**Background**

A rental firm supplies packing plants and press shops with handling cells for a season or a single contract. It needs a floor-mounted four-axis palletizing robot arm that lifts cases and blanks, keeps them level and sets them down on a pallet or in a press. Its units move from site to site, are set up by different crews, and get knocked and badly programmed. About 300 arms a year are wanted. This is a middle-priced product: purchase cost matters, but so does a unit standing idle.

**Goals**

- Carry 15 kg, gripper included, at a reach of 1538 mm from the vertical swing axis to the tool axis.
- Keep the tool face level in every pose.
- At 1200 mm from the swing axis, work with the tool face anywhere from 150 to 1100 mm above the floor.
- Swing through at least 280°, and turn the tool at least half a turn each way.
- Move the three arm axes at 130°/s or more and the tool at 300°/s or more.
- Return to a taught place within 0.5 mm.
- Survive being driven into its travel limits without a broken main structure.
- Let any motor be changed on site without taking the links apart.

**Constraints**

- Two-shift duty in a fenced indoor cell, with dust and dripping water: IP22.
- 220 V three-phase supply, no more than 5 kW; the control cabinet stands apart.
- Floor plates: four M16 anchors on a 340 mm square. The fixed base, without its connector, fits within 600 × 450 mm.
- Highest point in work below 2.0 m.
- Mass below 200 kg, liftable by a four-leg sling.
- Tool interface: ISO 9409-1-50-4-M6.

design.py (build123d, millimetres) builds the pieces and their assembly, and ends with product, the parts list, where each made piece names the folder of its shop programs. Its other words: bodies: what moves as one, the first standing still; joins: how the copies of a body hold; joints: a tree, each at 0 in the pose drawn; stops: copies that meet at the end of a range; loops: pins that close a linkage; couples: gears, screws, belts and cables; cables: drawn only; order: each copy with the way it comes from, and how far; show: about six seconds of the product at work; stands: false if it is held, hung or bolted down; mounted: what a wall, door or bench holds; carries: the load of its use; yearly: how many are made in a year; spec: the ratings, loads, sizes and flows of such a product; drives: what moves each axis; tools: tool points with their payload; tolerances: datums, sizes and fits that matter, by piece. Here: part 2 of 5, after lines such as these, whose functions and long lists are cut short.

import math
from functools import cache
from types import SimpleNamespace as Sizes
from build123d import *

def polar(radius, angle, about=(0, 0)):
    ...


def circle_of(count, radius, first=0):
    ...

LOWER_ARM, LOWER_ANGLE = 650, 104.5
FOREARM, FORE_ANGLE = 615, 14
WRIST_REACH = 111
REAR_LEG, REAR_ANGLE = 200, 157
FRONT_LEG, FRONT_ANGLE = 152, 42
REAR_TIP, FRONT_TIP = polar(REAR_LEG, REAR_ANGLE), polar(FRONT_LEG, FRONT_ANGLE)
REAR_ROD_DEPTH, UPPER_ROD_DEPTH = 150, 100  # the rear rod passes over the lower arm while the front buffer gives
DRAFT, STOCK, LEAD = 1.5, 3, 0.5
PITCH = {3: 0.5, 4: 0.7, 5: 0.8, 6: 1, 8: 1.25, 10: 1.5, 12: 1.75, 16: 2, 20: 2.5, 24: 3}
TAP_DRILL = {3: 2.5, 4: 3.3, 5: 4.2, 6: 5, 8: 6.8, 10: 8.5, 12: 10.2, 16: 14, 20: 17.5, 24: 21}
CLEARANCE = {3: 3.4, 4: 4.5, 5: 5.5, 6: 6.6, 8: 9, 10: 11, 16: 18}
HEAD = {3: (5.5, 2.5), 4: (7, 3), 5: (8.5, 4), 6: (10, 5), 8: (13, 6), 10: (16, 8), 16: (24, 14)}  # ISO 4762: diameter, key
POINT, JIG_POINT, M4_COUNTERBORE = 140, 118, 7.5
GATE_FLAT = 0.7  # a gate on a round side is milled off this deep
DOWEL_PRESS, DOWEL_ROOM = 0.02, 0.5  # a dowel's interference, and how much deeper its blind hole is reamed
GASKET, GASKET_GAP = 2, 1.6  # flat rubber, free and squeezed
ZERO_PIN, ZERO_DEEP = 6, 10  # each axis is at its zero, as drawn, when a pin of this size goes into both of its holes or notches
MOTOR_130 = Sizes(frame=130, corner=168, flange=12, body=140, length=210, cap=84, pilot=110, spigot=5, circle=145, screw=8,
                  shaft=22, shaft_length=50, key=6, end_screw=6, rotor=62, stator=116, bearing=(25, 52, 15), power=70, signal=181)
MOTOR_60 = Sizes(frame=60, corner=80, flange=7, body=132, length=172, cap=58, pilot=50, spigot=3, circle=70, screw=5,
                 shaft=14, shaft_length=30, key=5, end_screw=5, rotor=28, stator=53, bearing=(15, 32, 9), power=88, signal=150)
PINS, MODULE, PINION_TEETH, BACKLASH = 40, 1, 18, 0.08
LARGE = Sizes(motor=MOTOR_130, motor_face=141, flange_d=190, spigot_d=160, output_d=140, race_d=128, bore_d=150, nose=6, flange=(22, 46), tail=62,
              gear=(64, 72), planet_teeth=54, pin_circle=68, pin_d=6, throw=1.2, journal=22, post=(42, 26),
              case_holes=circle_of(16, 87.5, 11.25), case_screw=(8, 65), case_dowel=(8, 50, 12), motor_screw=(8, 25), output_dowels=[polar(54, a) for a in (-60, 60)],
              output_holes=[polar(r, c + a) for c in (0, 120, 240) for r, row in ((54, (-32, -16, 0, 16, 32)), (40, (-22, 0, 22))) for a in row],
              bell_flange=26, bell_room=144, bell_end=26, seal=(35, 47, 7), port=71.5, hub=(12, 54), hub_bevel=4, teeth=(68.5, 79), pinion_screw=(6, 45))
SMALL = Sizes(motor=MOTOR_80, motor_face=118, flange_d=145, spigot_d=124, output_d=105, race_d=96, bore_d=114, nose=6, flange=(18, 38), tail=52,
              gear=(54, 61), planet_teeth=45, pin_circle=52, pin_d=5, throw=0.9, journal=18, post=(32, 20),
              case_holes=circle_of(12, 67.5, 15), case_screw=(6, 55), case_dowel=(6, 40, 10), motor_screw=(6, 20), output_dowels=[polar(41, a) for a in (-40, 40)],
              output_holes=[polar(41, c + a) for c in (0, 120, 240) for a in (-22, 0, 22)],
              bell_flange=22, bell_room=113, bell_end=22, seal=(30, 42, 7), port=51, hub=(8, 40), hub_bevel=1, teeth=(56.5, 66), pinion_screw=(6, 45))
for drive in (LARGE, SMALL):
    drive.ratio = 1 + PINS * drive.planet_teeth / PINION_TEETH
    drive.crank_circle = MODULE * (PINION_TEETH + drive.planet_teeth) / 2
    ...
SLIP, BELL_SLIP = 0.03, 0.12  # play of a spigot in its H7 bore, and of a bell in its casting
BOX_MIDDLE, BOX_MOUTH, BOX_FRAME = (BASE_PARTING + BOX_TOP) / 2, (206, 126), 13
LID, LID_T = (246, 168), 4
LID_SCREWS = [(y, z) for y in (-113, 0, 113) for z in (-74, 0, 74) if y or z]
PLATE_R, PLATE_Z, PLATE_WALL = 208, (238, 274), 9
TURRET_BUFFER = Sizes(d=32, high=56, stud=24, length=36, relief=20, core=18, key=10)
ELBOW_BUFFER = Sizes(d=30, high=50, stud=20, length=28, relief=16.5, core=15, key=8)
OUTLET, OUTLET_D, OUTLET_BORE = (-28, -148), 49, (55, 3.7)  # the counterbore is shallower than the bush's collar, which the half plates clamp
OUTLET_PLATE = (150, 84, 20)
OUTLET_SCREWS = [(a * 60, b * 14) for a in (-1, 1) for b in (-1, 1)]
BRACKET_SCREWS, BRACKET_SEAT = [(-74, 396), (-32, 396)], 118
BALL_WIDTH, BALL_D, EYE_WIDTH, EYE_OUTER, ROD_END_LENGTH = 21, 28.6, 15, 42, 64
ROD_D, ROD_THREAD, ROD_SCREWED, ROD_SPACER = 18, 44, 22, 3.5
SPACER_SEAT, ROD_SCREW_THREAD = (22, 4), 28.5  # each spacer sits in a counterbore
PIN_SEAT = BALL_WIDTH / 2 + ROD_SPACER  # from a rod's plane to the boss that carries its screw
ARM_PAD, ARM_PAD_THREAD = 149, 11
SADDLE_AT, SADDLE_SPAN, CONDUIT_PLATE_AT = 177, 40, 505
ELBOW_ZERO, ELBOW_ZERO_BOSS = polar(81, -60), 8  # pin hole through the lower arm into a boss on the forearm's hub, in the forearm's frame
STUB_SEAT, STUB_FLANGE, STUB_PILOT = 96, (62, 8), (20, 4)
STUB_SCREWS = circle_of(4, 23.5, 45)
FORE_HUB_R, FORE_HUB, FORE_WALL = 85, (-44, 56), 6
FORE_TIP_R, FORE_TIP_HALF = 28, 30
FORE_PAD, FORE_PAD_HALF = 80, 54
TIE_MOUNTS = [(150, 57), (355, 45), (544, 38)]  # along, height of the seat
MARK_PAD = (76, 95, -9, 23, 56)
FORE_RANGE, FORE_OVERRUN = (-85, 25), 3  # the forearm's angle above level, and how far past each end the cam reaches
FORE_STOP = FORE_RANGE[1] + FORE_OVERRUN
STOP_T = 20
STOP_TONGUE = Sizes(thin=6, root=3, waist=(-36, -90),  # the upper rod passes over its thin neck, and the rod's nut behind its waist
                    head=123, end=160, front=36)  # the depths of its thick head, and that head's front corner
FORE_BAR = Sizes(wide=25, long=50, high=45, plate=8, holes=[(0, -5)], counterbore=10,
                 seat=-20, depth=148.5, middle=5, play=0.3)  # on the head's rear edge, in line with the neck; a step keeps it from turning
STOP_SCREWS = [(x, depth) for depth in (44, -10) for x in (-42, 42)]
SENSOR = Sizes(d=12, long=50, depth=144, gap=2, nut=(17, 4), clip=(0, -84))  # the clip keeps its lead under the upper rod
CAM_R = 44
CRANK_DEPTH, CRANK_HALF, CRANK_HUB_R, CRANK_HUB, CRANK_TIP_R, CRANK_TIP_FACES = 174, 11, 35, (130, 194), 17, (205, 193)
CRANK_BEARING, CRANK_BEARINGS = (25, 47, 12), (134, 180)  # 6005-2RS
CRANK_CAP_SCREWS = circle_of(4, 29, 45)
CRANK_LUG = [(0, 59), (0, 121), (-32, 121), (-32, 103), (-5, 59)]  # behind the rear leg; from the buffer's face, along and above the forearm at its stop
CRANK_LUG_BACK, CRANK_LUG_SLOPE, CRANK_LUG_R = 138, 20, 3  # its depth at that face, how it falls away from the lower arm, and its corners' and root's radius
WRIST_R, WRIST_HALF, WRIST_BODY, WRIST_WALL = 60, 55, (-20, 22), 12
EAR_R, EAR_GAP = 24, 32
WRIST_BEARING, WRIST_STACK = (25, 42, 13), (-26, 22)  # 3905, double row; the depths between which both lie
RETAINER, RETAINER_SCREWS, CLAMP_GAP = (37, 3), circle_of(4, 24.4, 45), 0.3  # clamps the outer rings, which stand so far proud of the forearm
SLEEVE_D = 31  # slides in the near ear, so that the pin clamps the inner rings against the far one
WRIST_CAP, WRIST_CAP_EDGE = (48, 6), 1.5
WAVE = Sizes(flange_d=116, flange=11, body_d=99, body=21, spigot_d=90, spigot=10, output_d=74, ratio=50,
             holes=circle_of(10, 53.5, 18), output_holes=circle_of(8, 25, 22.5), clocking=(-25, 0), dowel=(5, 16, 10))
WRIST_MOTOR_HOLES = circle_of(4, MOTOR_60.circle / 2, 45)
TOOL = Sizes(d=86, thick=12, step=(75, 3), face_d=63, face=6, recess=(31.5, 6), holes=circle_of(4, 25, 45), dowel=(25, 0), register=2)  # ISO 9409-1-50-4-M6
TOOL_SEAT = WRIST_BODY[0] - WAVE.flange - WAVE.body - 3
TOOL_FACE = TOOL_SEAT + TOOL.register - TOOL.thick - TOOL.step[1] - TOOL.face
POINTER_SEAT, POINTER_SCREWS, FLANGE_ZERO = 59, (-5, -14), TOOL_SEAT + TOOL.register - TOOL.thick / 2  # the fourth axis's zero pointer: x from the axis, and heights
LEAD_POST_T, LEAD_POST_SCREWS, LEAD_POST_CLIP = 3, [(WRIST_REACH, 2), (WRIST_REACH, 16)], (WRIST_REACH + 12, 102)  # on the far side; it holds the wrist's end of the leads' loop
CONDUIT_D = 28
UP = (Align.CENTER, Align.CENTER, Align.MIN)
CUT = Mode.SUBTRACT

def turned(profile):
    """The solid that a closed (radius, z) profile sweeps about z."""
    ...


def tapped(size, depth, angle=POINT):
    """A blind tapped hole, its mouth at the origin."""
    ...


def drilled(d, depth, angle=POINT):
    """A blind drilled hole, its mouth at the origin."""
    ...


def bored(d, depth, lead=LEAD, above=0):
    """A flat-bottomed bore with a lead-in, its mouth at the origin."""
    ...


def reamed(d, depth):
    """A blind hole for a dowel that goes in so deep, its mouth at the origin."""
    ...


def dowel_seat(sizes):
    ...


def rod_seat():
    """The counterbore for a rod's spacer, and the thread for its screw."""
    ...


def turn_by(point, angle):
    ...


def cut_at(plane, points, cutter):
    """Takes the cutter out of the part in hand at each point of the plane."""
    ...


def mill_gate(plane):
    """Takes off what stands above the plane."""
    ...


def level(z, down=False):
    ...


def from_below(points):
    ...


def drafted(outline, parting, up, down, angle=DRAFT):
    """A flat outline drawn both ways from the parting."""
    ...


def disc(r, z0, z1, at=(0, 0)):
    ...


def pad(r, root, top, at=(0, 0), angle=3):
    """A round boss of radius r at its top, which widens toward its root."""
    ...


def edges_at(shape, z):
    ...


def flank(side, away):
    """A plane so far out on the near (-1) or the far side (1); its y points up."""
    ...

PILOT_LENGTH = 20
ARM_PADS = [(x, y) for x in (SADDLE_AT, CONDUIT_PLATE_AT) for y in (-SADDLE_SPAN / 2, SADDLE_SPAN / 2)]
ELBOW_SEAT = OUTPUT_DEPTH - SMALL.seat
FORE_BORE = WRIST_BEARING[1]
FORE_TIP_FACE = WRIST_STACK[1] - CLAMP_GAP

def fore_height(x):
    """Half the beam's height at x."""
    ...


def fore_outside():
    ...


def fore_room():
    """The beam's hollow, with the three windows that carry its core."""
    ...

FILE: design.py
@cache
def fore_bore():
    bell, near = SMALL.spigot_d / 2, FORE_HUB[1] - ELBOW_SEAT
    far = FORE_HUB[0] - ELBOW_SEAT
    return turned([(0, near), (bell + 9.5, near), (bell + 9.5, STOCK), (bell - STOCK, STOCK), (bell - STOCK, 3 - PILOT_LENGTH), (bell + 2, -PILOT_LENGTH - 2),
                   (bell + 2, -26), (bell + 12, -34), (bell + 12, far), (0, far)]).moved(Pos(0, 0, ELBOW_SEAT))


@cache
def fore_casting():
    with BuildPart() as casting:
        add(fore_outside())
        add(fore_room(), mode=CUT)
        add(fore_bore(), mode=CUT)
    return casting.part


def top_of(y):
    """The plane at height y on a link, seen from above: its x is along the link, its y against the depth."""
    return Plane((0, y, 0), x_dir=(1, 0, 0), z_dir=(0, 1, 0))


TIE_SCREW = 10.5
MARK_HOLES = [((MARK_PAD[0] + MARK_PAD[1]) / 2 + 1, y) for y in (7, 17)]
MARK_SLOT = (MARK_PAD[0] - 6, MARK_PAD[0] + ZERO_DEEP, MARK_PAD[4] - 4)  # the elbow's sight mark: from and to along the forearm, and its floor
STOP_SCREW_THREAD = 18


def make_forearm():
    with BuildPart() as forearm:
        add(fore_casting())
        cut_at(level(ELBOW_SEAT), [(0, 0)], disc(SMALL.flange_d / 2 + 1, 0, FORE_HUB[1] - ELBOW_SEAT + 1) + bored(SMALL.spigot_d, PILOT_LENGTH + 1))
        cut_at(level(ELBOW_SEAT), SMALL.case_holes, tapped(6, 15))
        cut_at(level(ELBOW_SEAT), [turn_by(SMALL.clocking, 90)], dowel_seat(SMALL.case_dowel))
        tip = [(FOREARM, 0)]
        cut_at(level(FORE_TIP_FACE), tip, disc(FORE_TIP_R + 3, 0, 12) + bored(FORE_BORE, FORE_TIP_FACE - WRIST_STACK[0]) + disc(FORE_BORE / 2 - 2, 0, -2 * FORE_TIP_HALF))
        cut_at(level(-FORE_TIP_HALF), tip, disc(FORE_TIP_R + 3, 0, -3))
        cut_at(Plane((FOREARM, 0, FORE_TIP_FACE)), RETAINER_SCREWS, tapped(3, 8))
        cut_at(level(FORE_HUB[1]), [ELBOW_ZERO], reamed(ZERO_PIN, ZERO_DEEP))
        cut_at(level(MARK_PAD[4] - 1), MARK_HOLES, tapped(4, 6))
        with BuildSketch(level(MARK_SLOT[2])), Locations((sum(MARK_SLOT[:2]) / 2, 0)):
            SlotCenterToCenter(MARK_SLOT[1] - MARK_SLOT[0], ZERO_PIN)
        extrude(amount=6, mode=CUT)
        with BuildSketch(top_of(FORE_PAD)):
            Rectangle(2 * FORE_PAD_HALF + 4, 130)
        extrude(amount=5, mode=CUT)
        cut_at(top_of(FORE_PAD), from_below(STOP_SCREWS[:2]), disc(5, 0, -STOP_SCREW_THREAD - 8))
        cut_at(top_of(FORE_PAD), from_below(STOP_SCREWS[2:]), tapped(10, STOP_SCREW_THREAD))
        for x, seat in TIE_MOUNTS:
            with BuildSketch(top_of(seat)), Locations((x, 0)):
                Rectangle(20, 36)
            extrude(amount=3, mode=CUT)
            cut_at(top_of(seat), [(x, -TIE_SCREW)], disc(2, 0, fore_height(x) - FORE_WALL - seat - 1))
    return forearm.part


# ---- Stop plate; z = 0 lies on the forearm's pad, x is along the forearm and y against the depth
STOP_COUNTERBORE, SENSOR_HOLE, SENSOR_COUNTERBORE = (18, 10.5), SENSOR.d + 0.5, 22
FORE_BAR_SEAT = Plane((FORE_BAR.seat, -FORE_BAR.depth, FORE_BAR.middle), x_dir=(0, 1, 0), z_dir=(-1, 0, 0))
FORE_BAR_THREAD = 12  # it runs out into the sensor's counterbore


def stop_plate_outline():
    (far, near), half, bar = FORE_HUB, FORE_PAD_HALF, FORE_BAR
    step = bar.depth - bar.wide / 2 - bar.play
    with BuildSketch(mode=Mode.PRIVATE) as outline:
        Polygon((half, -far), (-half, -far), (-half, 9 - near), STOP_TONGUE.waist, (bar.seat - bar.plate, -step), (bar.seat, -step),
                (bar.seat, -STOP_TONGUE.end), (STOP_TONGUE.front, -STOP_TONGUE.end), (half, -near), align=None)
        fillet([v for v in outline.vertices() if abs(v.X) > STOP_TONGUE.front - 1], 9)
    return outline.sketch


def make_stop_plate():
    with BuildPart() as plate:
        extrude(stop_plate_outline(), amount=STOP_T, dir=(0, 0, 1))
        with BuildSketch(Plane.YZ), Locations((-STOP_TONGUE.head, STOP_TONGUE.thin)):
            RectangleRounded(STOP_TONGUE.head - FORE_HUB[1], STOP_T, STOP_TONGUE.root, align=Align.MIN)
        extrude(amount=FORE_PAD_HALF, both=True, mode=CUT)
        top = level(STOP_T)
        cut_at(top, from_below(STOP_SCREWS), disc(CLEARANCE[10] / 2, 0, -STOP_T))
        cut_at(top, from_below(STOP_SCREWS[2:]), disc(STOP_COUNTERBORE[0] / 2, 0, -STOP_COUNTERBORE[1]))
        cut_at(top, [(0, -SENSOR.depth)], disc(SENSOR_HOLE / 2, 0, -STOP_T) + disc(SENSOR_COUNTERBORE / 2, 0, STOP_TONGUE.thin - STOP_T))
        cut_at(FORE_BAR_SEAT, FORE_BAR.holes, disc(2.5, 0, -FORE_BAR_THREAD))
        cut_at(top, [SENSOR.clip], disc(2, 0, -STOP_T))
        cut_at(top, BOX_SEATS, tapped(5, 12))
    return plate.part


# ---- Bell crank; origin on the elbow axis, z is the depth
CRANK_TIPS = ((REAR_TIP, REAR_ROD_DEPTH + PIN_SEAT), (FRONT_TIP, UPPER_ROD_DEPTH + PIN_SEAT))


def crank_lug():
    """Its face lies flat on the forearm's buffer as the two meet."""
    lean = (CRANK_DEPTH - FORE_BAR.depth - FORE_BAR.wide / 2) * math.tan(math.radians(DRAFT))
    face = Rot(0, 0, FORE_STOP) * Pos(FORE_BAR.seat - FORE_BAR.high + lean, 0)
    with BuildPart(mode=Mode.PRIVATE) as lug:
        with BuildSketch(mode=Mode.PRIVATE) as outline:
            with Locations(face):
                Polygon(*CRANK_LUG, align=None)
            fillet(outline.vertices(), CRANK_LUG_R)
        add(drafted(outline.sketch, CRANK_DEPTH, 0, CRANK_DEPTH - CRANK_LUG_BACK))
        split(bisect_by=Plane(face * Pos(0, 0, CRANK_LUG_BACK) * Rot(0, CRANK_LUG_SLOPE, 0)), keep=Keep.TOP)
    return lug.part


@cache
def crank_casting():
    with BuildPart() as casting:
        with BuildSketch(mode=Mode.PRIVATE) as frame:
            with BuildLine():
                bar = math.degrees(math.atan2(FRONT_TIP[1] - REAR_TIP[1], FRONT_TIP[0] - REAR_TIP[0]))
                Polyline(polar(12, REAR_ANGLE + 90, REAR_TIP), polar(11, bar + 90, REAR_TIP), polar(11, bar + 90, FRONT_TIP), polar(12, FRONT_ANGLE - 90, FRONT_TIP))
                ThreePointArc(polar(12, FRONT_ANGLE - 90, FRONT_TIP), polar(12, FRONT_ANGLE - 90, polar(FRONT_LEG / 2, FRONT_ANGLE)), polar(23, FRONT_ANGLE - 90))
                Line(polar(23, FRONT_ANGLE - 90), polar(23, REAR_ANGLE + 90))
                ThreePointArc(polar(23, REAR_ANGLE + 90), polar(11, REAR_ANGLE + 90, polar(REAR_LEG / 2, REAR_ANGLE)), polar(12, REAR_ANGLE + 90, REAR_TIP))
            make_face()
        add(drafted(frame.sketch, CRANK_DEPTH, CRANK_HALF, CRANK_HALF, 3))
        with BuildSketch(mode=Mode.PRIVATE) as window:
            Polygon(REAR_TIP, (0, 0), FRONT_TIP, align=None)
            offset(amount=-10.5, kind=Kind.INTERSECTION)
            fillet(window.vertices(), 7)
        opening = drafted(window.sketch, 0, CRANK_HALF + 1, 0, 3).moved(Pos(0, 0, -CRANK_HALF - 1))
        with Locations((0, 0, CRANK_DEPTH)):
            add([opening, opening.mirror(Plane.XY)], mode=CUT)
        faces = casting.faces().filter_by(Plane.XY)
        rounded = [e for f in faces for e in f.edges() if e.length > 50 and e.center().length and math.hypot(e.center().X, e.center().Y) > 25 or e in [i for w in f.inner_wires() for i in w.edges()]]
        fillet(rounded, 7)
        for r, at, back, face in ((CRANK_HUB_R, (0, 0), CRANK_HUB[0], CRANK_HUB[1] + 2), *((CRANK_TIP_R, tip, seat - 2, face) for (tip, seat), face in zip(CRANK_TIPS, CRANK_TIP_FACES))):
            slope = math.tan(math.radians(DRAFT))
            with BuildPart() as boss:
                add(turned([(0, back), (r + 0.5 - (CRANK_DEPTH - back) * slope, back), (r + 0.5, CRANK_DEPTH), (r + 0.5 - (face - CRANK_DEPTH) * slope, face), (0, face)]).moved(Pos(*at)))
                if r == CRANK_TIP_R:
                    fillet(edges_at(boss.part, face), 4)
        with BuildPart():  # cam for the limit sensor
            with BuildSketch(mode=Mode.PRIVATE) as sector:
                first, last = 90 + FORE_RANGE[0] - FORE_OVERRUN, 90 + FORE_RANGE[1] + FORE_OVERRUN
                Polygon((0, 0), *(polar(3 * CAM_R, a) for a in (first, (first + last) / 2, last)), align=None)
            add(drafted(sector.sketch, CRANK_DEPTH, 0, CRANK_DEPTH - CRANK_BEARINGS[0]))
            add(pad(CAM_R - (SENSOR.depth - CRANK_HUB[0]) * slope, CRANK_DEPTH, CRANK_HUB[0], angle=DRAFT), mode=Mode.INTERSECT)
        add(crank_lug())
        fillet(casting.edges(Select.NEW), CRANK_LUG_R)
    return casting.part


def make_bell_crank():
    with BuildPart() as crank:
        add(crank_casting())
        mill_gate(Plane.XZ.offset(CRANK_HUB_R + 0.5 - GATE_FLAT))
        cut_at(level(CRANK_HUB[1]), [(0, 0)], disc(CRANK_HUB_R + 2, 0, 3) + bored(CRANK_BEARING[1], CRANK_HUB[1] - CRANK_BEARINGS[0]) + disc(CRANK_BEARING[1] / 2 - 3, 0, CRANK_HUB[0] - CRANK_HUB[1]))
        cut_at(level(CRANK_HUB[1]), CRANK_CAP_SCREWS, tapped(4, 10))
        for tip, seat in CRANK_TIPS:
            cut_at(level(seat, down=True), from_below([tip]), disc(CRANK_TIP_R + 2, 0, 3) + rod_seat())
    return crank.part


# ---- Wrist housing; origin on the pivot
WRIST_EYE_SEAT = UPPER_ROD_DEPTH - PIN_SEAT
NOSE, POINTER_TOP = (WRIST_REACH, 0), POINTER_SCREWS[0] + 5
LEAD_POST_SEAT, LEAD_POST_THREAD = WRIST_R + 0.5 - GATE_FLAT, 11


def wrist_plan(inset):
    with BuildSketch(mode=Mode.PRIVATE) as plan:
        with Locations(NOSE):
            Circle(WRIST_R + 0.5 - inset)
        with Locations((WRIST_REACH, 0)):
            Rectangle(WRIST_REACH + 40, 2 * (WRIST_HALF + 1 - inset), align=(Align.MAX, Align.CENTER))
    return plan.sketch


@cache
def wrist_room():
    """Room for the motor, open on the far side."""
    with BuildSketch(mode=Mode.PRIVATE) as room:
        add(wrist_plan(WRIST_WALL))
        with Locations((-50, 12)):
            Rectangle(300, 100, align=Align.MIN)
    return drafted(room.sketch, 130, 0, 130 - WRIST_BODY[1] - 2)


@cache
def wrist_body():
    """Nose, ears and the high wall on the rods' side."""
    low = WRIST_BODY[0]
    with BuildPart() as body:
        add(drafted(wrist_plan(0), 0, 125, 30))
        with BuildSketch(Plane.XZ):
            with BuildLine():
                ear = polar(EAR_R, 100)
                ThreePointArc(ear, (-EAR_R, 0), polar(EAR_R, -80))
                Polyline(polar(EAR_R, -80), (30, low - 2), (WRIST_REACH + 70, low - 2), (WRIST_REACH + 70, 68))
                Spline((WRIST_REACH + 70, 68), (WRIST_REACH + 42, 89), (WRIST_REACH + 20, 101), (WRIST_REACH, 104), (92, 98))
                Spline((92, 98), (72, 80), (39, 49), (16, 30), ear)
            make_face()
        extrude(amount=70, both=True, mode=Mode.INTERSECT)
        with BuildSketch(Plane.YZ.offset(WRIST_REACH + 5)):  # the wall sinks round the nose
            Polygon((14, 26), (20, 26), (20, 120), (-68, 120), align=None)
        extrude(amount=70, mode=CUT)
        with BuildSketch(mode=Mode.PRIVATE) as gap, Locations((WRIST_REACH - WRIST_R - 2, 0)):
            RectangleRounded(120, 2 * EAR_GAP - 3, 8, align=(Align.MAX, Align.CENTER))
        opening = drafted(gap.sketch, 0, 30, 0).moved(Pos(0, 0, -30))
        add([opening, opening.mirror(Plane.XY)], mode=CUT)
        add([pad(36, low - 3, 0, NOSE, angle=5), pad(MOTOR_60.pilot / 2 - STOCK, WRIST_BODY[1] + 3, 0, NOSE)], mode=CUT)
    return body.part


@cache
def wrist_casting():
    with BuildPart() as casting:
        add(wrist_body())
        with Locations(Plane.XZ.location * Pos(*FRONT_TIP)):
            add(pad(16, WRIST_HALF - 12, WRIST_EYE_SEAT + 2, angle=2))
        with BuildPart() as gusset:  # under the rod's boss
            with BuildSketch(Plane.YZ.offset(WRIST_REACH)):
                Polygon((-WRIST_HALF + 1, WRIST_BODY[0] + 3), (-WRIST_R - 4, WRIST_BODY[0] + 3), (6 - WRIST_EYE_SEAT, FRONT_TIP[1] - 10), (-WRIST_HALF + 8, FRONT_TIP[1] - 10), align=None)
            extrude(amount=5, both=True)
            fillet(gusset.faces().sort_by(Axis.Y)[0].edges().group_by(SortBy.LENGTH)[-1], 4)
        add(wrist_room(), mode=CUT)
    return casting.part

def make_wrist_housing():
    low, deck = WRIST_BODY
    with BuildPart() as housing:
        add(wrist_casting())
        mill_gate(flank(1, LEAD_POST_SEAT))
        cut_at(flank(1, LEAD_POST_SEAT), [(-x, z) for x, z in LEAD_POST_SCREWS], tapped(4, LEAD_POST_THREAD))
        under = Plane((*NOSE, low), x_dir=(1, 0, 0), z_dir=(0, 0, -1))
        cut_at(under, [(0, 0)], disc(WRIST_R + 2, 0, 3) + bored(WAVE.spigot_d, WAVE.spigot + 1))
        cut_at(under, WAVE.holes, tapped(4, 10))
        seat = Plane((*NOSE, deck))
        cut_at(seat, [(0, 0)], disc(MOTOR_60.corner / 2 + 0.5, 0, 3) + disc(MOTOR_60.pilot / 2, 0, low - deck))
        cut_at(seat, WRIST_MOTOR_HOLES, tapped(5, 11, JIG_POINT))
        with BuildSketch(level(-30)), Locations((WRIST_REACH - WRIST_R - 8, 0)):
            RectangleRounded(120, 2 * EAR_GAP, 10, align=(Align.MAX, Align.CENTER))
        extrude(amount=60, mode=CUT)
        for side, bore in ((-1, SLEEVE_D), (1, WRIST_BEARING[0])):
            cut_at(flank(side, WRIST_HALF - 1), [(0, 0)], disc(WRIST_CAP[0] / 2 + 1, 0, 4) + bored(bore, WRIST_HALF))
        cut_at(Plane.XZ.offset(WRIST_EYE_SEAT), [FRONT_TIP], disc(19, 0, 3) + rod_seat())
        pointer = Plane.YZ.offset(WRIST_REACH + POINTER_SEAT)
        with BuildSketch(pointer), Locations((0, POINTER_TOP + 1)):
            Rectangle(40, 40, align=(Align.CENTER, Align.MAX))
        extrude(amount=3, mode=CUT)
        cut_at(pointer, [(0, z) for z in POINTER_SCREWS], tapped(3, 7, JIG_POINT))
    return housing.part


# ---- Bells: each carries a reducer's case at one end and its motor and shaft seal at the other.
# Its flange repeats the reducer's, rim and holes; it is only squeezed, and friction carries the torque
def bell_profiles(drive):
    """Outside and inside, both from the reducer's end."""
    end, flange, body = drive.bell_length, drive.flange_d / 2, (drive.spigot_d - BELL_SLIP) / 2
    seat, room, pilot, seal = drive.spigot_d / 2, drive.bell_room / 2, drive.motor.pilot / 2, drive.seal[1] / 2
    recess, wall, seal_floor, pilot_floor = drive.tail - drive.flange[1] + 1, end - drive.bell_end, end - seal_depth(drive), end - drive.motor.spigot - 1
    located, slim = drive.bell_flange + PILOT_LENGTH - 2, drive.spigot_d / 2 - 0.5
    outside = [(flange - 1, 0), (flange, 1), (flange, drive.bell_flange - 1), (flange - 1, drive.bell_flange), (body, drive.bell_flange), (body, located), (slim, located + 2), (slim, end - 1), (slim - 1, end)]
    front = [(seat + 1, 0), (seat, 2), (seat, recess), (room, recess), (room, wall), (seal - 3, wall)]
    rear = [(seal - 3, seal_floor), (seal, seal_floor), (seal, pilot_floor - 1), (seal + LEAD, pilot_floor), (pilot, pilot_floor), (pilot, end - LEAD), (pilot + LEAD, end)]
    return outside, front, rear


def seal_depth(drive):
    return drive.hub[0] + 2 + drive.seal[2]


def motor_thread(drive):
    return drive.motor_screw[1] - drive.motor.flange + 2


def bell(drive):
    outside, front, rear = bell_profiles(drive)
    with BuildPart() as part:
        add(turned(outside + (front + rear)[::-1]))
        cut_at(level(0), drive.case_holes, disc(CLEARANCE[drive.case_screw[0]] / 2, 0, drive.bell_flange))
        cut_at(level(0), [drive.clocking], disc(drive.dowel_way / 2, 0, drive.bell_flange))
        cut_at(level(drive.bell_length), drive.motor_holes, tapped(drive.motor.screw, motor_thread(drive)))
        cut_at(level(drive.bell_length), [(0, drive.port)], disc(4, 0, -11) + drilled(TAP_DRILL[8], drive.bell_end + 1))
    return part.part


def make_large_bell():
    return bell(LARGE)


def make_small_bell():
    return bell(SMALL)


# ---- Input pinions, keyed to the motor shafts; z = 0 is the motor's face
KEYWAY_DEPTH, KEYWAY_RELIEF, PINION_NECK = 2.8, 6, 15


def gear_outline(teeth):
    """Involute teeth of 20 degrees, one of them on +x."""
    pitch = MODULE * teeth / 2
    base, root, tip = pitch * math.cos(math.radians(20)), pitch - 1.25 * MODULE, pitch + MODULE
    involute = lambda r: math.degrees(math.sqrt(max(r * r / base / base - 1, 0)) - math.acos(min(base / r, 1)))
    half = lambda r: math.degrees((math.pi * MODULE / 2 - BACKLASH) / 2 / pitch) + involute(pitch) - involute(r)
    start = max(base, root)
    radii = [start + (tip - start) * f for f in (0, 0.15, 0.4, 0.7, 1)]
    edges = []
    for k in range(teeth):
        a, step = 360 * k / teeth, 360 / teeth
        for side in (-1, 1):
            edges.append(Edge.make_spline([Vector(polar(r, a + side * half(r))) for r in radii]))
            if start > root:
                edges.append(Edge.make_line(polar(root, a + side * half(start)), polar(start, a + side * half(start))))
        edges.append(Edge.make_three_point_arc(polar(tip, a - half(tip)), polar(tip, a), polar(tip, a + half(tip))))
        edges.append(Edge.make_three_point_arc(polar(root, a + half(start)), polar(root, a + step / 2), polar(root, a + step - half(start))))
    return Face(Wire(edges))


def pinion_profiles(drive, stock=0):
    """Outside and bore of the blank, from the motor's end; stock is left for grinding, and the hub's bevel lets the hob run out."""
    hub, bore, tip, floor = drive.seal[0] / 2 + stock, drive.motor.shaft / 2 - stock, MODULE * (PINION_TEETH / 2 + 1), -drive.motor.shaft_length
    (h0, h1), (t0, t1), neck = drive.hub, drive.teeth, PINION_NECK / 2
    outside = [(hub - LEAD - stock, -h0), (hub, -h0 - LEAD - stock), (hub, drive.hub_bevel - h1), (hub - drive.hub_bevel, -h1), (neck + 1, -h1), (neck, -h1 - 1), (neck, -t0), (tip, -t0), (tip, LEAD - t1), (tip - LEAD, -t1)]
    relief = drive.motor.shaft / 2 + KEYWAY_DEPTH + 0.4
    inside = [(bore + LEAD + stock, -h0), (bore, -h0 - LEAD - stock), (bore, floor + KEYWAY_RELIEF), (relief, floor + KEYWAY_RELIEF), (relief, floor), (CLEARANCE[6] / 2, floor), (CLEARANCE[6] / 2, -t1)]
    return outside, inside


def pinion(drive):
    outside, inside = pinion_profiles(drive)
    with BuildPart() as part:
        add(turned(outside + inside[::-1]))
        with BuildSketch(level(-drive.teeth[1])):
            Circle(PINION_TEETH)
            add(gear_outline(PINION_TEETH), mode=CUT)
        extrude(amount=drive.teeth[1] - drive.teeth[0], mode=CUT)
        with BuildSketch(level(-drive.hub[0])):
            Rectangle(drive.motor.shaft / 2 + KEYWAY_DEPTH, drive.motor.key, align=(Align.MIN, Align.CENTER))
        extrude(amount=drive.hub[0] - drive.motor.shaft_length + 1, mode=CUT)
    return part.part


def make_large_pinion():
    return pinion(LARGE)


def make_small_pinion():
    return pinion(SMALL)


# ---- Bearing of the bell crank; z is the depth
def ring_profile(bore, outer, length, edge=0.3):
    r, R = bore / 2, outer / 2
    return [(R - edge, 0), (R, edge), (R, length - edge), (R - edge, length), (r + edge, length), (r, length - edge), (r, edge), (r + edge, 0)]


def ring(bore, outer, length):
    with BuildPart() as part:
        add(turned(ring_profile(bore, outer, length)))
    return part.part


def collared_profile(bore, outer, length, collar, step):
    """A spacer for inner rings, with a collar that keeps it centred until the pin comes."""
    plain = ring_profile(bore, outer, length)
    return [*plain[:2], (outer / 2, step), (collar / 2, step), (collar / 2, length - step), (outer / 2, length - step), *plain[2:]]


def collared(sizes):
    with BuildPart() as part:
        add(turned(collared_profile(*sizes)))
    return part.part


def countersunk(size, thick):
    """Hole for an ISO 10642 screw, its mouth at the origin."""
    mouth, hole = 1.12 * size + 0.1, CLEARANCE[size] / 2
    return turned([(0, 0), (mouth, 0), (hole, hole - mouth), (hole, -thick), (0, -thick)])


CRANK_BEARINGS_END = CRANK_BEARINGS[1] + CRANK_BEARING[2]
STUB_END, STUB_TOP, STUB_THREAD = CRANK_BEARINGS_END - 0.5, STUB_SEAT + STUB_FLANGE[1], 14
JOURNAL = CRANK_BEARING[0] / 2 + 0.004
STUB_PROFILE = [(STUB_PILOT[0] / 2 - SLIP / 2 - LEAD, STUB_SEAT - STUB_PILOT[1]), (STUB_PILOT[0] / 2 - SLIP / 2, STUB_SEAT - STUB_PILOT[1] + LEAD), (STUB_PILOT[0] / 2 - SLIP / 2, STUB_SEAT),
                (STUB_FLANGE[0] / 2 - LEAD, STUB_SEAT), (STUB_FLANGE[0] / 2, STUB_SEAT + LEAD), (STUB_FLANGE[0] / 2, STUB_TOP - LEAD), (STUB_FLANGE[0] / 2 - LEAD, STUB_TOP),
                (17.5, STUB_TOP), (15.5, STUB_TOP + 2), (15.5, CRANK_BEARINGS[0]), (JOURNAL, CRANK_BEARINGS[0]), (JOURNAL, STUB_END - 2), (JOURNAL - 1, STUB_END)]
CRANK_SPACING = CRANK_BEARINGS[1] - CRANK_BEARINGS[0] - CRANK_BEARING[2]
CRANK_OUTER_SPACER, CRANK_INNER_SPACER, STUB_WASHER = (41, 46.9, CRANK_SPACING), (25.1, 31, CRANK_SPACING, 40.4, 4), (31, 5)
CRANK_CAP_TOP, CRANK_CAP_ROOM, CRANK_CAP_SEAT = CRANK_HUB[1] + 8, (41, CRANK_BEARINGS_END + 6.5), CRANK_HUB[1] + 3.5
CRANK_CAP_PROFILE = [(CRANK_BEARING[1] / 2 - 0.05 - LEAD, CRANK_BEARINGS_END), (CRANK_BEARING[1] / 2 - 0.05, CRANK_BEARINGS_END + LEAD), (CRANK_BEARING[1] / 2 - 0.05, CRANK_HUB[1]),
                     (CRANK_HUB_R - 0.5, CRANK_HUB[1]), (CRANK_HUB_R - 0.5, CRANK_CAP_TOP - 1), (CRANK_HUB_R - 1.5, CRANK_CAP_TOP)]


def make_crank_stub():
    with BuildPart() as stub:
        add(turned([(0, STUB_PROFILE[0][1]), *STUB_PROFILE, (0, STUB_END)]))
        cut_at(level(STUB_END), [(0, 0)], tapped(6, STUB_THREAD))
        cut_at(level(STUB_SEAT), STUB_SCREWS, disc(CLEARANCE[6] / 2, 0, STUB_FLANGE[1]))
    return stub.part


def make_crank_outer_spacer():
    return ring(*CRANK_OUTER_SPACER)


def make_crank_inner_spacer():
    return collared(CRANK_INNER_SPACER)


def end_disc_profile(d, thick, edge):
    return [(d / 2 - 0.3, 0), (d / 2, 0.3), (d / 2, thick - edge), (d / 2 - edge, thick)]


def end_disc(d, thick, edge):
    with BuildPart() as part:
        add(turned([(0, 0), *end_disc_profile(d, thick, edge), (0, thick)]))
        cut_at(level(thick), [(0, 0)], countersunk(6, thick))
    return part.part


def make_stub_washer():
    return end_disc(*STUB_WASHER, LEAD)


def make_crank_cap():
    room, floor = CRANK_CAP_ROOM
    with BuildPart() as cap:
        add(turned([(0, floor), (room / 2, floor), (room / 2, CRANK_BEARINGS_END), *CRANK_CAP_PROFILE, (0, CRANK_CAP_TOP)]))
        cut_at(level(CRANK_CAP_SEAT), CRANK_CAP_SCREWS, disc(M4_COUNTERBORE / 2, 0, 6) + disc(CLEARANCE[4] / 2, 0, -6))
    return cap.part


# ---- Stop pins and their buffers; z runs from the seat to the tip
STOP_COLLAR, STOP_ROOT_R = 5, 2
STOP_SOCKET = Sizes(deep=8, pilot=0.2, drilled=10)  # for the key: its depth, how much wider than the flats its pilot is, and that pilot's depth


def stop_pin_profiles(pin):
    """The stud's side and the core's side, each from its free end to the collar."""
    r, stud, root, core, pitch = pin.d / 2, pin.stud / 2, pin.relief / 2, pin.core / 2, PITCH[pin.stud]
    return ([(root, -pin.length), (stud, stud - root - pin.length), (stud, -2 * pitch), (root, -2 * pitch), (root, 0), (r - LEAD, 0), (r, LEAD)],
            [(core - LEAD, pin.high), (core, pin.high - LEAD), (core, STOP_COLLAR), (r, STOP_COLLAR)])


def stop_pin(pin):
    stud, core = stop_pin_profiles(pin)
    with BuildPart() as part:
        add(turned([(0, -pin.length), *stud, *core[::-1], (0, pin.high)]))
        fillet(min(edges_at(part.part, STOP_COLLAR), key=lambda e: e.radius), STOP_ROOT_R)
        cut_at(level(pin.high), [(0, 0)], drilled(pin.key + STOP_SOCKET.pilot, STOP_SOCKET.drilled))
        add(socket_in(pin.high, pin.key, STOP_SOCKET.deep), mode=CUT)
    return part.part


def buffer(pin):
    r, top = pin.d / 2, pin.high - LEAD
    with BuildPart() as part:
        add(turned([(pin.core / 2, STOP_COLLAR), (r, STOP_COLLAR), (r - 2, top - 1), (r - 3, top), (pin.core / 2, top)]))
        fillet(min(edges_at(part.part, STOP_COLLAR), key=lambda e: e.radius), STOP_ROOT_R)
    return part.part


def make_turret_stop_pin():
    return stop_pin(TURRET_BUFFER)


def make_elbow_stop_pin():
    return stop_pin(ELBOW_BUFFER)


def make_turret_buffer():
    return buffer(TURRET_BUFFER)


def make_elbow_buffer():
    return buffer(ELBOW_BUFFER)


# ---- Tie rods: a right-hand thread at z = 0 and a left-hand one at the other end set their length
ROD_RELIEF, ROD_FLATS = (13, 4), (15, 56, 76)  # flats for a spanner


def rod_length(centres):
    return centres - 2 * (ROD_END_LENGTH - ROD_SCREWED)


ROD_END_PROFILE = [(6.5, 0), (8, 1.5), (8, ROD_THREAD - ROD_RELIEF[1]), (ROD_RELIEF[0] / 2, ROD_THREAD - ROD_RELIEF[1]), (ROD_RELIEF[0] / 2, ROD_THREAD), (ROD_D / 2, ROD_THREAD)]


def tie_rod(centres):
    length, (flats, start, end) = rod_length(centres), ROD_FLATS
    with BuildPart() as rod:
        add(turned([(0, 0), *ROD_END_PROFILE, *((r, length - z) for r, z in ROD_END_PROFILE[::-1]), (0, length)]))
        with BuildSketch(Plane.YZ):
            with Locations((flats / 2 + 6, (start + end) / 2), (-flats / 2 - 6, (start + end) / 2)):
                RectangleRounded(12, end - start, 4)
        extrude(amount=ROD_D, both=True, mode=CUT)
    return rod.part


def make_rear_rod():
    return tie_rod(LOWER_ARM)


def make_upper_rod():
    return tie_rod(FOREARM)


ROD_SPACER_RING = (16.1, SPACER_SEAT[0] - 0.1, ROD_SPACER + SPACER_SEAT[1])


def make_rod_spacer():
    return ring(*ROD_SPACER_RING)


# ---- Wrist pivot: a pin through both ears and two ball bearings in the forearm
WRIST_FACE = WRIST_HALF - 1
WRIST_SPACING, SLEEVE_END = WRIST_STACK[1] - WRIST_STACK[0] - 2 * WRIST_BEARING[2], WRIST_FACE + 0.5
WRIST_OUTER_SPACER, WRIST_INNER_SPACER, THRUST_RING = (37, 41.9, WRIST_SPACING), (25.1, 31, WRIST_SPACING, 36.4, 4), (25.1, 31, EAR_GAP + WRIST_STACK[0], 37.6, 1)
SPACER_MATCH = 0.01  # both rings of both bearings are clamped, so the two spacers are ground as a pair, each within this of its length
WRIST_SLEEVE = (WRIST_BEARING[0] + 0.02, SLEEVE_D - SLIP, SLEEVE_END - WRIST_STACK[1])
PIN_R, PIN_HALF, PIN_THREAD = WRIST_BEARING[0] / 2 - 0.005, WRIST_FACE - 0.2, 14
PIN_PROFILE = [(PIN_R - 1, -PIN_HALF), (PIN_R, 2.5 - PIN_HALF), (PIN_R, PIN_HALF - 2.5), (PIN_R - 1, PIN_HALF)]


def make_wrist_pin():
    with BuildPart() as pin:
        add(turned([(0, -PIN_HALF), *PIN_PROFILE, (0, PIN_HALF)]))
        for end in (level(PIN_HALF), level(-PIN_HALF, down=True)):
            cut_at(end, [(0, 0)], tapped(6, PIN_THREAD))
    return pin.part


def make_wrist_outer_spacer():
    return ring(*WRIST_OUTER_SPACER)


def make_wrist_inner_spacer():
    return collared(WRIST_INNER_SPACER)


def make_thrust_ring():
    return collared(THRUST_RING)


def make_wrist_sleeve():
    return ring(*WRIST_SLEEVE)


def retainer_outline():
    with BuildSketch(mode=Mode.PRIVATE) as outline:
        Circle(FORE_TIP_R + 1)
        Circle(RETAINER[0] / 2, mode=CUT)
        with Locations(*RETAINER_SCREWS):
            Circle(CLEARANCE[3] / 2, mode=CUT)
    return outline.sketch


def make_bearing_retainer():
    with BuildPart() as retainer:
        extrude(retainer_outline(), amount=RETAINER[1])
    return retainer.part


def make_wrist_cap():
    return end_disc(*WRIST_CAP, WRIST_CAP_EDGE)


# ---- Tool flange to ISO 9409-1-50-4-M6: the tool centres on the 63 h8 spigot or in the 31.5 H7 recess; z from the wrist pivot
TOOL_TOP, TOOL_SCREW_SEAT, TOOL_SHOULDER = TOOL_SEAT + TOOL.register, TOOL_FACE + 6, TOOL_FACE + TOOL.face
TOOL_RIM = TOOL_SHOULDER + TOOL.step[1]
TOOL_PROFILE = [(TOOL.face_d / 2 - LEAD, TOOL_FACE), (TOOL.face_d / 2, TOOL_FACE + LEAD), (TOOL.face_d / 2, TOOL_SHOULDER), (TOOL.step[0] / 2, TOOL_SHOULDER), (TOOL.step[0] / 2, TOOL_RIM),
                (TOOL.d / 2 - 1, TOOL_RIM), (TOOL.d / 2, TOOL_RIM + 1), (TOOL.d / 2, TOOL_TOP - LEAD), (TOOL.d / 2 - LEAD, TOOL_TOP)]


def make_tool_flange():
    with BuildPart() as flange:
        add(turned([(0, TOOL_FACE), *TOOL_PROFILE, (0, TOOL_TOP)]))
        cut_at(level(TOOL_TOP), [(0, 0)], bored(WAVE.output_d, TOOL.register))
        face = level(TOOL_FACE, down=True)
        cut_at(face, [(0, 0)], bored(*TOOL.recess))
        cut_at(face, TOOL.holes, disc(3, 0, TOOL_FACE - TOOL_TOP))
        cut_at(face, [TOOL.dowel], disc(3, 0, TOOL_FACE - TOOL_TOP))
        cut_at(level(TOOL_SCREW_SEAT), WAVE.output_holes, disc(M4_COUNTERBORE / 2, 0, -6) + disc(CLEARANCE[4] / 2, 0, TOOL_TOP - TOOL_SCREW_SEAT))
        cut_at(face, [WAVE.clocking], disc((WAVE.dowel[0] - DOWEL_PRESS) / 2, 0, TOOL_FACE - TOOL_TOP))
        cut_at(Plane.YZ.offset(TOOL.d / 2), [(0, FLANGE_ZERO)], drilled(ZERO_PIN, ZERO_PIN, JIG_POINT))
    return flange.part


# ---- Harness outlet: a bush held between two half plates, with a rubber insert round the cables; z = 0 under the plates
BUSH_D, BUSH_BORE, BUSH_COLLAR, BUSH_Z = 50, 46, 54, (-4, OUTLET_PLATE[2] + 10)
OUTLET_SEAT = PLATE_Z[1] - OUTLET_BORE[1] - BUSH_Z[0]
BUSH_PROFILE = [(BUSH_COLLAR / 2 - LEAD, BUSH_Z[0]), (BUSH_COLLAR / 2, BUSH_Z[0] + LEAD), (BUSH_COLLAR / 2, 0), (BUSH_D / 2, 0), (BUSH_D / 2, OUTLET_PLATE[2] + 0.1),
                (BUSH_COLLAR / 2, OUTLET_PLATE[2] + 0.1), (BUSH_COLLAR / 2, BUSH_Z[1] - 1), (BUSH_COLLAR / 2 - 1, BUSH_Z[1])]
BUSH_INSIDE = [(BUSH_BORE / 2 + 1.5, BUSH_Z[1]), (BUSH_BORE / 2, BUSH_Z[1] - 1.5), (BUSH_BORE / 2, BUSH_Z[0] + 1.5), (BUSH_BORE / 2 + 1.5, BUSH_Z[0])]
OUTLET_WAYS = [(CONDUIT_D, (7.5, 0)), (13, (-13.3, -7.4)), (6, (-2.5, -17.5)), (13, (-13.3, 7.4)), (6, (-2.5, 17.5))]  # conduit, then power and encoder leads of turret and shoulder
INSERT_SQUEEZE = 0.8


def make_outlet_bush():
    with BuildPart() as bush:
        add(turned(BUSH_PROFILE + BUSH_INSIDE))
    return bush.part


def outlet_half_outline():
    with BuildSketch(mode=Mode.PRIVATE) as outline:
        SlotOverall(*OUTLET_PLATE[:2])
        with Locations((0.4, 0)):
            Rectangle(*OUTLET_PLATE[:2], align=(Align.MIN, Align.CENTER), mode=Mode.INTERSECT)
        Circle(BUSH_D / 2, mode=CUT)
    return outline.sketch


def make_outlet_half():
    with BuildPart() as half:
        extrude(outlet_half_outline(), amount=OUTLET_PLATE[2])
        cut_at(level(0), OUTLET_SCREWS[2:], disc(CLEARANCE[6] / 2, 0, OUTLET_PLATE[2]))
    return half.part


# ---- Sheet steel
SHEET, BEND_R = 2, 2
SOCKET_AT, SOCKET_WINDOW = (0, -6.5), (35, 82)  # heavy connector, size 16B
SOCKET_SCREWS = [(SOCKET_AT[0] + x, SOCKET_AT[1] + y) for x in (-16, 16) for y in (-51.5, 51.5)]
AIR_IN, AIR_HOLE, HOLE_PLAY = (45, 48), 16, 0.4
HATCH_AT, HATCH, HATCH_WINDOW = (-67, 0), (80, 132), (66, 108)  # on the far half of the lid; it carries the encoders' battery
HATCH_SCREWS = [(x, y) for x in (-26, 26) for y in (-60, 60)]
BOARD, BOARD_AT, BOARD_STAND = (60, 50, 1.6), (0, 27), 7
BOARD_HOLES = [(x, y) for x in (-25, 25) for y in (-20, 20)]
BOARD_INS, BOARD_OUT = [(-12, 18), (0, 18)], (0, -17)  # a new pack is plugged in beside the old one before that comes off
BATTERY_AT, BATTERY_HOLES = (0, -26), [(0, -21), (0, 21)]
HATCH_TAPPED = [(BOARD_AT[0] + x, BOARD_AT[1] + y) for x, y in BOARD_HOLES] + [(BATTERY_AT[0] + x, BATTERY_AT[1] + y) for x, y in BATTERY_HOLES]
LID_TAPPED = SOCKET_SCREWS + [(HATCH_AT[0] + x, HATCH_AT[1] + y) for x, y in HATCH_SCREWS]
# A gasket's sizes: outside and its corner, window and its corner, holes and their screw
LID_GASKET = Sizes(outside=(*LID, 4), window=(*BOX_MOUTH, 12), holes=LID_SCREWS, screw=5)
HATCH_GASKET = Sizes(outside=(*HATCH, 4), window=(*HATCH_WINDOW, 4), holes=HATCH_SCREWS, screw=4)


def cover_outline(seal):
    """The cover that lies on a gasket."""
    with BuildSketch(mode=Mode.PRIVATE) as outline:
        RectangleRounded(*seal.outside)
        with Locations(*seal.holes):
            Circle(CLEARANCE[seal.screw] / 2, mode=CUT)
    return outline.sketch


def gasket(seal):
    """Drawn at its free thickness."""
    with BuildPart() as part:
        with BuildSketch():
            add(cover_outline(seal))
            RectangleRounded(*seal.window, mode=CUT)
        extrude(amount=GASKET)
    return part.part


def make_lid_gasket():
    return gasket(LID_GASKET)


def make_hatch_gasket():
    return gasket(HATCH_GASKET)


def base_lid_flat():
    with BuildSketch(mode=Mode.PRIVATE) as flat:
        add(cover_outline(LID_GASKET))
        with Locations(SOCKET_AT):
            RectangleRounded(*SOCKET_WINDOW, 3, mode=CUT)
        with Locations(HATCH_AT):
            RectangleRounded(*HATCH_GASKET.window, mode=CUT)
        with Locations(AIR_IN):
            Circle((AIR_HOLE + HOLE_PLAY) / 2, mode=CUT)
    return flat.sketch


def make_base_lid():
    with BuildPart() as lid:
        extrude(base_lid_flat(), amount=LID_T)
        cut_at(level(0), LID_TAPPED, disc(2, 0, LID_T))
    return lid.part


def make_battery_hatch():
    with BuildPart() as hatch:
        extrude(cover_outline(HATCH_GASKET), amount=LID_T)
        cut_at(level(0), HATCH_TAPPED, disc(1.5, 0, LID_T))
    return hatch.part


def bent(middle, t=SHEET, r=BEND_R):
    """The section of a bent strip, from the corners of its middle line."""
    points = [Vector(p) for p in middle]
    ways = [(b - a).normalized() for a, b in zip(points, points[1:])]
    pairs = list(zip([ways[0], *ways], [*ways, ways[-1]]))
    mitres = [Vector(-(u + v).Y, (u + v).X) * (t / 2 / (1 + u.dot(v))) for u, v in pairs]
    section = Face(Wire.make_polygon([p + m for p, m in zip(points, mitres)] + [p - m for p, m in zip(points, mitres)][::-1]))
    for p, m, (u, v) in list(zip(points, mitres, pairs))[1:-1]:
        turn = 1 if u.cross(v).Z > 0 else -1
        for corner, radius in ((p + m * turn, r), (p - m * turn, r + t)):
            section = section.fillet_2d(radius, [min(section.vertices(), key=lambda vertex: (vertex.center() - corner).length)])
    return section if section.normal_at().Z > 0 else -section


BRACKET_X, BRACKET_Y, BRACKET_FACE = (-88, -20), (388, 406, 425), 148
BRACKET_HOLES = [(-80, 416.5), (-32, 416.5)]
BRACKET_LINE = [(BRACKET_Y[0], BRACKET_SEAT + SHEET / 2), (BRACKET_Y[1], BRACKET_SEAT + SHEET / 2), (BRACKET_Y[1], BRACKET_FACE - SHEET / 2), (BRACKET_Y[2], BRACKET_FACE - SHEET / 2)]


def make_post_bracket():
    with BuildPart() as bracket:
        with BuildSketch(Plane.YZ.offset(BRACKET_X[0])):
            add(bent(BRACKET_LINE))
        extrude(amount=BRACKET_X[1] - BRACKET_X[0])
        cut_at(level(BRACKET_SEAT), BRACKET_SCREWS, disc(CLEARANCE[5] / 2, 0, SHEET))
        cut_at(level(BRACKET_FACE), BRACKET_HOLES, disc(CLEARANCE[5] / 2, 0, -SHEET))
    return bracket.part


CONDUIT_PLATE_W, CONDUIT_PLATE_FACE, UPPER_SADDLE_AT = 52, 210, 577
CONDUIT_PLATE_LINE = [(CONDUIT_PLATE_AT - 9, ARM_PAD + SHEET / 2), (CONDUIT_PLATE_AT + 11, ARM_PAD + SHEET / 2),
                      (UPPER_SADDLE_AT - 11, CONDUIT_PLATE_FACE - SHEET / 2), (UPPER_SADDLE_AT + 8, CONDUIT_PLATE_FACE - SHEET / 2)]
CONDUIT_PLATE_CORNER = 5
UPPER_SADDLE_HOLES = [(UPPER_SADDLE_AT, y) for y in (-SADDLE_SPAN / 2, SADDLE_SPAN / 2)]


def make_conduit_plate():
    with BuildPart() as plate:
        with BuildSketch(Plane.XZ):
            add(bent(CONDUIT_PLATE_LINE))
        extrude(amount=CONDUIT_PLATE_W / 2, both=True)
        ends = plate.edges().filter_by(Axis.Z).group_by(Axis.X)
        fillet(ends[0] + ends[-1], CONDUIT_PLATE_CORNER)
        cut_at(level(ARM_PAD), ARM_PADS[2:], disc(CLEARANCE[4] / 2, 0, SHEET))
        cut_at(level(CONDUIT_PLATE_FACE), UPPER_SADDLE_HOLES, disc(CLEARANCE[4] / 2, 0, -SHEET))
    return plate.part


POINTER_W = 14
POINTER_LINE = [(POINTER_SEAT + SHEET / 2, POINTER_TOP), (POINTER_SEAT + SHEET / 2, -36), (WAVE.body_d / 2 + 2, -48), (WAVE.body_d / 2 + 2, FLANGE_ZERO - 7)]


def make_zero_pointer():
    """Reaches from the wrist's nose down to the tool flange; origin on the fourth axis, level with the pivot."""
    with BuildPart() as pointer:
        with BuildSketch(Plane.XZ):
            add(bent(POINTER_LINE))
        extrude(amount=POINTER_W / 2, both=True)
        cut_at(Plane.YZ.offset(POINTER_SEAT), [(0, z) for z in POINTER_SCREWS], disc(CLEARANCE[3] / 2, 0, SHEET))
        cut_at(Plane.YZ.offset(POINTER_LINE[-1][0]), [(0, FLANGE_ZERO)], disc(ZERO_PIN / 2 + 0.05, -SHEET, SHEET))
    return pointer.part


def lead_post_outline():
    with BuildSketch(mode=Mode.PRIVATE) as outline:
        Polygon(LEAD_POST_SCREWS[0], LEAD_POST_CLIP, LEAD_POST_SCREWS[1], align=None)
        offset(amount=10)
        with Locations(*LEAD_POST_SCREWS):
            Circle(CLEARANCE[4] / 2, mode=CUT)
    return outline.sketch


def make_lead_post():
    """x and y are the wrist's x and z."""
    with BuildPart() as post:
        extrude(lead_post_outline(), amount=LEAD_POST_T, dir=(0, 0, 1))
        cut_at(level(0), [LEAD_POST_CLIP], disc(2, 0, LEAD_POST_T))
    return post.part


# ---- Elbow box: cast, with a flat lid on top. z = 0 lies on the stop plate
ELBOW_BOX = Sizes(wide=101, high=118, inside=87, floor=5, seat=47, off_middle=20, shelf=(4, 53, 60))  # the shelf: its edge, underside and top
BOX_GASKET = Sizes(outside=(ELBOW_BOX.wide, ELBOW_BOX.wide, 6), window=(ELBOW_BOX.inside, ELBOW_BOX.inside, 14), holes=circle_of(4, 62, 45), screw=4)
BOX_HOLES, LID_EARTH = [(-14, -4), (14, -4), (28, -28), (-28, -28)], (-24, -6)
BOX_SEATS = [(x, y + ELBOW_BOX.off_middle) for x, y in BOX_HOLES]
CONDUIT_HOLE, GLAND_HOLE, TOOL_HOLE, SENSOR_GLAND_HOLE = 32, 25, 20, 12
STAY_SEAT, STAY_BAND, STAY_SCREWS, STAY_PAD = ELBOW_BOX.seat, (32, 66), [(x, 42) for x in (-15, 15)], (46, 16, 5)  # the stand-off's seat on the near wall, and the pad behind its threads


def box_port(way, across, height, hole, seat_d):
    """A fitting's seat on the wall that faces that way."""
    x, y = way
    return Sizes(way=way, hole=hole + HOLE_PLAY, seat_d=seat_d, face=Plane((x * ELBOW_BOX.seat + abs(y) * across, y * ELBOW_BOX.seat + abs(x) * across, height), x_dir=(-y, x, 0), z_dir=(x, y, 0)))


BOX_PORTS = Sizes(conduit=box_port((0, -1), 0, 93, CONDUIT_HOLE, 49), sensor=box_port((0, -1), 0, 18, SENSOR_GLAND_HOLE, 20), tool=box_port((1, 0), -12, 79, TOOL_HOLE, 32),
                  air=box_port((1, 0), 18, 36, AIR_HOLE, 24), wrist=box_port((1, 0), -12, 25, GLAND_HOLE, 36), elbow=box_port((0, 1), -12, 26, GLAND_HOLE, 36))
POWER_BLOCK = Sizes(size=(62, 16, 20), at=(0, 14), span=69)  # the motors' phases and brakes
SIGNAL_BLOCK = Sizes(size=(42, 14, 32), at=(0, 34), span=49)  # their encoders, in a shell of their own


def block_holes(block):
    return [(block.at[0] + a * block.span / 2, block.at[1]) for a in (-1, 1)]


@cache
def box_outside():
    with BuildSketch(mode=Mode.PRIVATE) as rim:
        RectangleRounded(*BOX_GASKET.outside)
    return drafted(rim.sketch, ELBOW_BOX.high, 2, ELBOW_BOX.high + 2, 1.05)

@cache
def box_room():
    edge, under, top = ELBOW_BOX.shelf
    with BuildPart() as room:
        with BuildSketch(level(ELBOW_BOX.floor)):
            RectangleRounded(*BOX_GASKET.window)
        extrude(amount=ELBOW_BOX.high + 2 - ELBOW_BOX.floor)
        with Locations((0, edge, under)):
            Box(ELBOW_BOX.wide, ELBOW_BOX.wide, top - under, align=(Align.CENTER, Align.MIN, Align.MIN), mode=CUT)
        fillet([e for z in (ELBOW_BOX.floor, under, top) for e in edges_at(room.part, z) if abs(e.center().Y - edge) > 0.01], 2)
        with BuildSketch(Plane.XZ.offset(ELBOW_BOX.inside / 2)), Locations((0, STAY_SCREWS[0][1])):
            SlotOverall(*STAY_PAD[:2])
        extrude(amount=-STAY_PAD[2], mode=CUT)
        fillet(room.faces().sort_by(Axis.Y)[0].inner_wires()[0].edges(), 2)
    return room.part


def make_elbow_box():
    with BuildPart() as box:
        add(box_outside())
        add(box_room(), mode=CUT)
        split(bisect_by=Plane.XY, keep=Keep.TOP)
        split(bisect_by=level(ELBOW_BOX.high), keep=Keep.BOTTOM)
        cut_at(level(0), BOX_HOLES, disc(CLEARANCE[5] / 2, 0, ELBOW_BOX.floor))
        cut_at(level(ELBOW_BOX.high), BOX_GASKET.holes, tapped(4, 10))
        cut_at(level(ELBOW_BOX.shelf[2]), block_holes(POWER_BLOCK) + block_holes(SIGNAL_BLOCK), disc(1.5, 0, ELBOW_BOX.shelf[1] - ELBOW_BOX.shelf[2]))
        for port in vars(BOX_PORTS).values():
            cut_at(port.face, [(0, 0)], disc(port.seat_d / 2, 0, 5) + disc(port.hole / 2, 0, -6))
        with BuildSketch(Plane.XZ.offset(STAY_SEAT)), Locations((0, STAY_BAND[0])):
            Rectangle(ELBOW_BOX.wide, STAY_BAND[1] - STAY_BAND[0], align=(Align.CENTER, Align.MIN))
        extrude(amount=STOCK, mode=CUT)
        cut_at(Plane.XZ.offset(STAY_SEAT), STAY_SCREWS, disc(2.5, 0, -STAY_WALL))
    return box.part


# The stand-off carries the conduit out past the bell crank, beyond the sweep of its front boss and of the upper rod's eye. It lies behind the conduit
STAY_T, STAY_TOP, STAY_SADDLE, STAY_WALL = 4, 81, -185, STAY_SEAT - ELBOW_BOX.inside / 2 + STAY_PAD[2]
STAY_LINE = [(-STAY_SEAT - STAY_T / 2, STAY_BAND[0] + 2), (-STAY_SEAT - STAY_T / 2, 61), (-100, STAY_TOP - STAY_T / 2), (STAY_SADDLE - 9, STAY_TOP - STAY_T / 2)]
STAY_SADDLE_HOLES = [(x, STAY_SADDLE) for x in (-SADDLE_SPAN / 2, SADDLE_SPAN / 2)]


def make_conduit_standoff():
    with BuildPart() as stay:
        with BuildSketch(Plane.YZ):
            add(bent(STAY_LINE, STAY_T, STAY_T))
        extrude(amount=CONDUIT_PLATE_W / 2, both=True)
        ends = stay.edges().filter_by(Axis.Y).group_by(Axis.Z)[0] + stay.edges().filter_by(Axis.Z).group_by(Axis.Y)[0]
        fillet(ends, CONDUIT_PLATE_CORNER)
        cut_at(Plane.XZ.offset(STAY_SEAT), STAY_SCREWS, disc(CLEARANCE[5] / 2, 0, STAY_T))
        cut_at(level(STAY_TOP), STAY_SADDLE_HOLES, disc(2, 0, -STAY_T))
    return stay.part


def make_box_gasket():
    return gasket(BOX_GASKET)


def elbow_lid_flat():
    with BuildSketch(mode=Mode.PRIVATE) as flat:
        add(cover_outline(BOX_GASKET))
        with Locations(LID_EARTH):
            Circle(CLEARANCE[5] / 2, mode=CUT)
    return flat.sketch


def make_elbow_lid():
    with BuildPart() as lid:
        extrude(elbow_lid_flat(), amount=SHEET)
    return lid.part


def make_battery_board():
    """Feeds the four encoders from the lithium cells while the cabinet is off."""
    with BuildPart() as board:
        with BuildSketch():
            Rectangle(*BOARD[:2])
            with Locations(*BOARD_HOLES):
                Circle(1.6, mode=CUT)
        extrude(amount=BOARD[2])
    return board.part


# ---- Bought: servo motors; z = 0 is the flange's face, the shaft points to -z and the leads leave on -x
def motor_bays(m):
    """Where the stator, rear bearing, brake and encoder lie."""
    wide = m.bearing[2]
    end = m.body - wide - 33
    return Sizes(stator=(wide + 7, end), bearing=end + 4, brake=(end + wide + 8, m.body - 3), encoder=(m.body + 8, m.body + 26), tail=m.shaft / 2 - 2)


SOCKETS = {"power": (28, 14), "signal": (22, 14)}  # threaded shells on the 130 frame: diameter, length


def motor_housing(m):
    bay, notch = motor_bays(m), HEAD[m.screw][0] + 3
    with BuildPart() as housing:
        with BuildSketch():
            Rectangle(m.frame, m.frame)
            Circle(m.corner / 2, mode=Mode.INTERSECT)
        extrude(amount=m.body)
        with BuildPart() as cap:
            with BuildSketch(level(m.body)):
                RectangleRounded(m.cap, m.cap, m.cap / 8)
            extrude(amount=m.length - m.body)
            fillet(edges_at(cap.part, m.length), 3)
        add(disc(m.pilot / 2 - SLIP / 2, 0, -m.spigot))
        with BuildSketch(level(m.flange)), PolarLocations(m.circle / 2 + 15, 4, 45):
            SlotCenterToCenter(30, notch)
        extrude(amount=m.length, mode=CUT)
        cut_at(level(0), circle_of(4, m.circle / 2, 45), disc(CLEARANCE[m.screw] / 2, 0, m.flange))
        for seam in (*bay.stator, m.body - 3):
            with BuildSketch(level(seam)):
                Rectangle(m.frame + 2, m.frame + 2)
                Rectangle(m.frame - 1.2, m.frame - 1.2, mode=CUT)
            extrude(amount=1, mode=CUT)
        cut_at(level(m.length), circle_of(4, m.cap / 2 - 6, 45), disc(3.2, 0, -1) - disc(2.7, 0, -1) + socket_in(0, 2.5, 1.5))  # screws of the encoder's cover
        race, throat, room = m.bearing[1] / 2, m.bearing[0] / 2 + 1, m.stator / 2
        add(turned([(0, -m.spigot), (throat, -m.spigot), (throat, 2), (race, 2), (race, bay.stator[0] - 3), (room, bay.stator[0] - 3), (room, bay.stator[1] + 2), (race, bay.stator[1] + 2),
                    (race, bay.bearing + m.bearing[2]), (race - 2, bay.bearing + m.bearing[2]), (race - 2, bay.brake[0]), (room - 2, bay.brake[0]), (room - 2, m.body - 2), (throat, m.body - 2),
                    (throat, bay.encoder[0]), (m.cap / 2 - 6, bay.encoder[0]), (m.cap / 2 - 6, m.length - 3), (0, m.length - 3)]), mode=CUT)
        for name, x, z in (("power", m.frame / 2, m.power), ("signal", m.cap / 2, m.signal)):
            with Locations(Plane((-x, 0, z), x_dir=(0, 0, 1), z_dir=(-1, 0, 0))):
                if m is MOTOR_130:
                    d, length = SOCKETS[name]
                    Box(d + 10, d + 10, 4, align=UP)
                    Cylinder(d / 2, length + 4, align=UP)
                else:
                    Box(38 if name == "signal" else 22, 24, 11, align=UP)
    return housing.part


def motor_stator(m):
    low, high = motor_bays(m).stator
    bore, outer, coil = m.rotor / 2 + 0.6, m.stator / 2, m.frame / 12
    with BuildPart() as stator:
        add(turned([(bore, low + coil), (bore + 2, low + coil), (bore + 3, low), (outer - 4, low), (outer - 3, low + coil), (outer, low + coil),
                    (outer, high - coil), (outer - 3, high - coil), (outer - 4, high), (bore + 3, high), (bore + 2, high - coil), (bore, high - coil)]))
    return stator.part
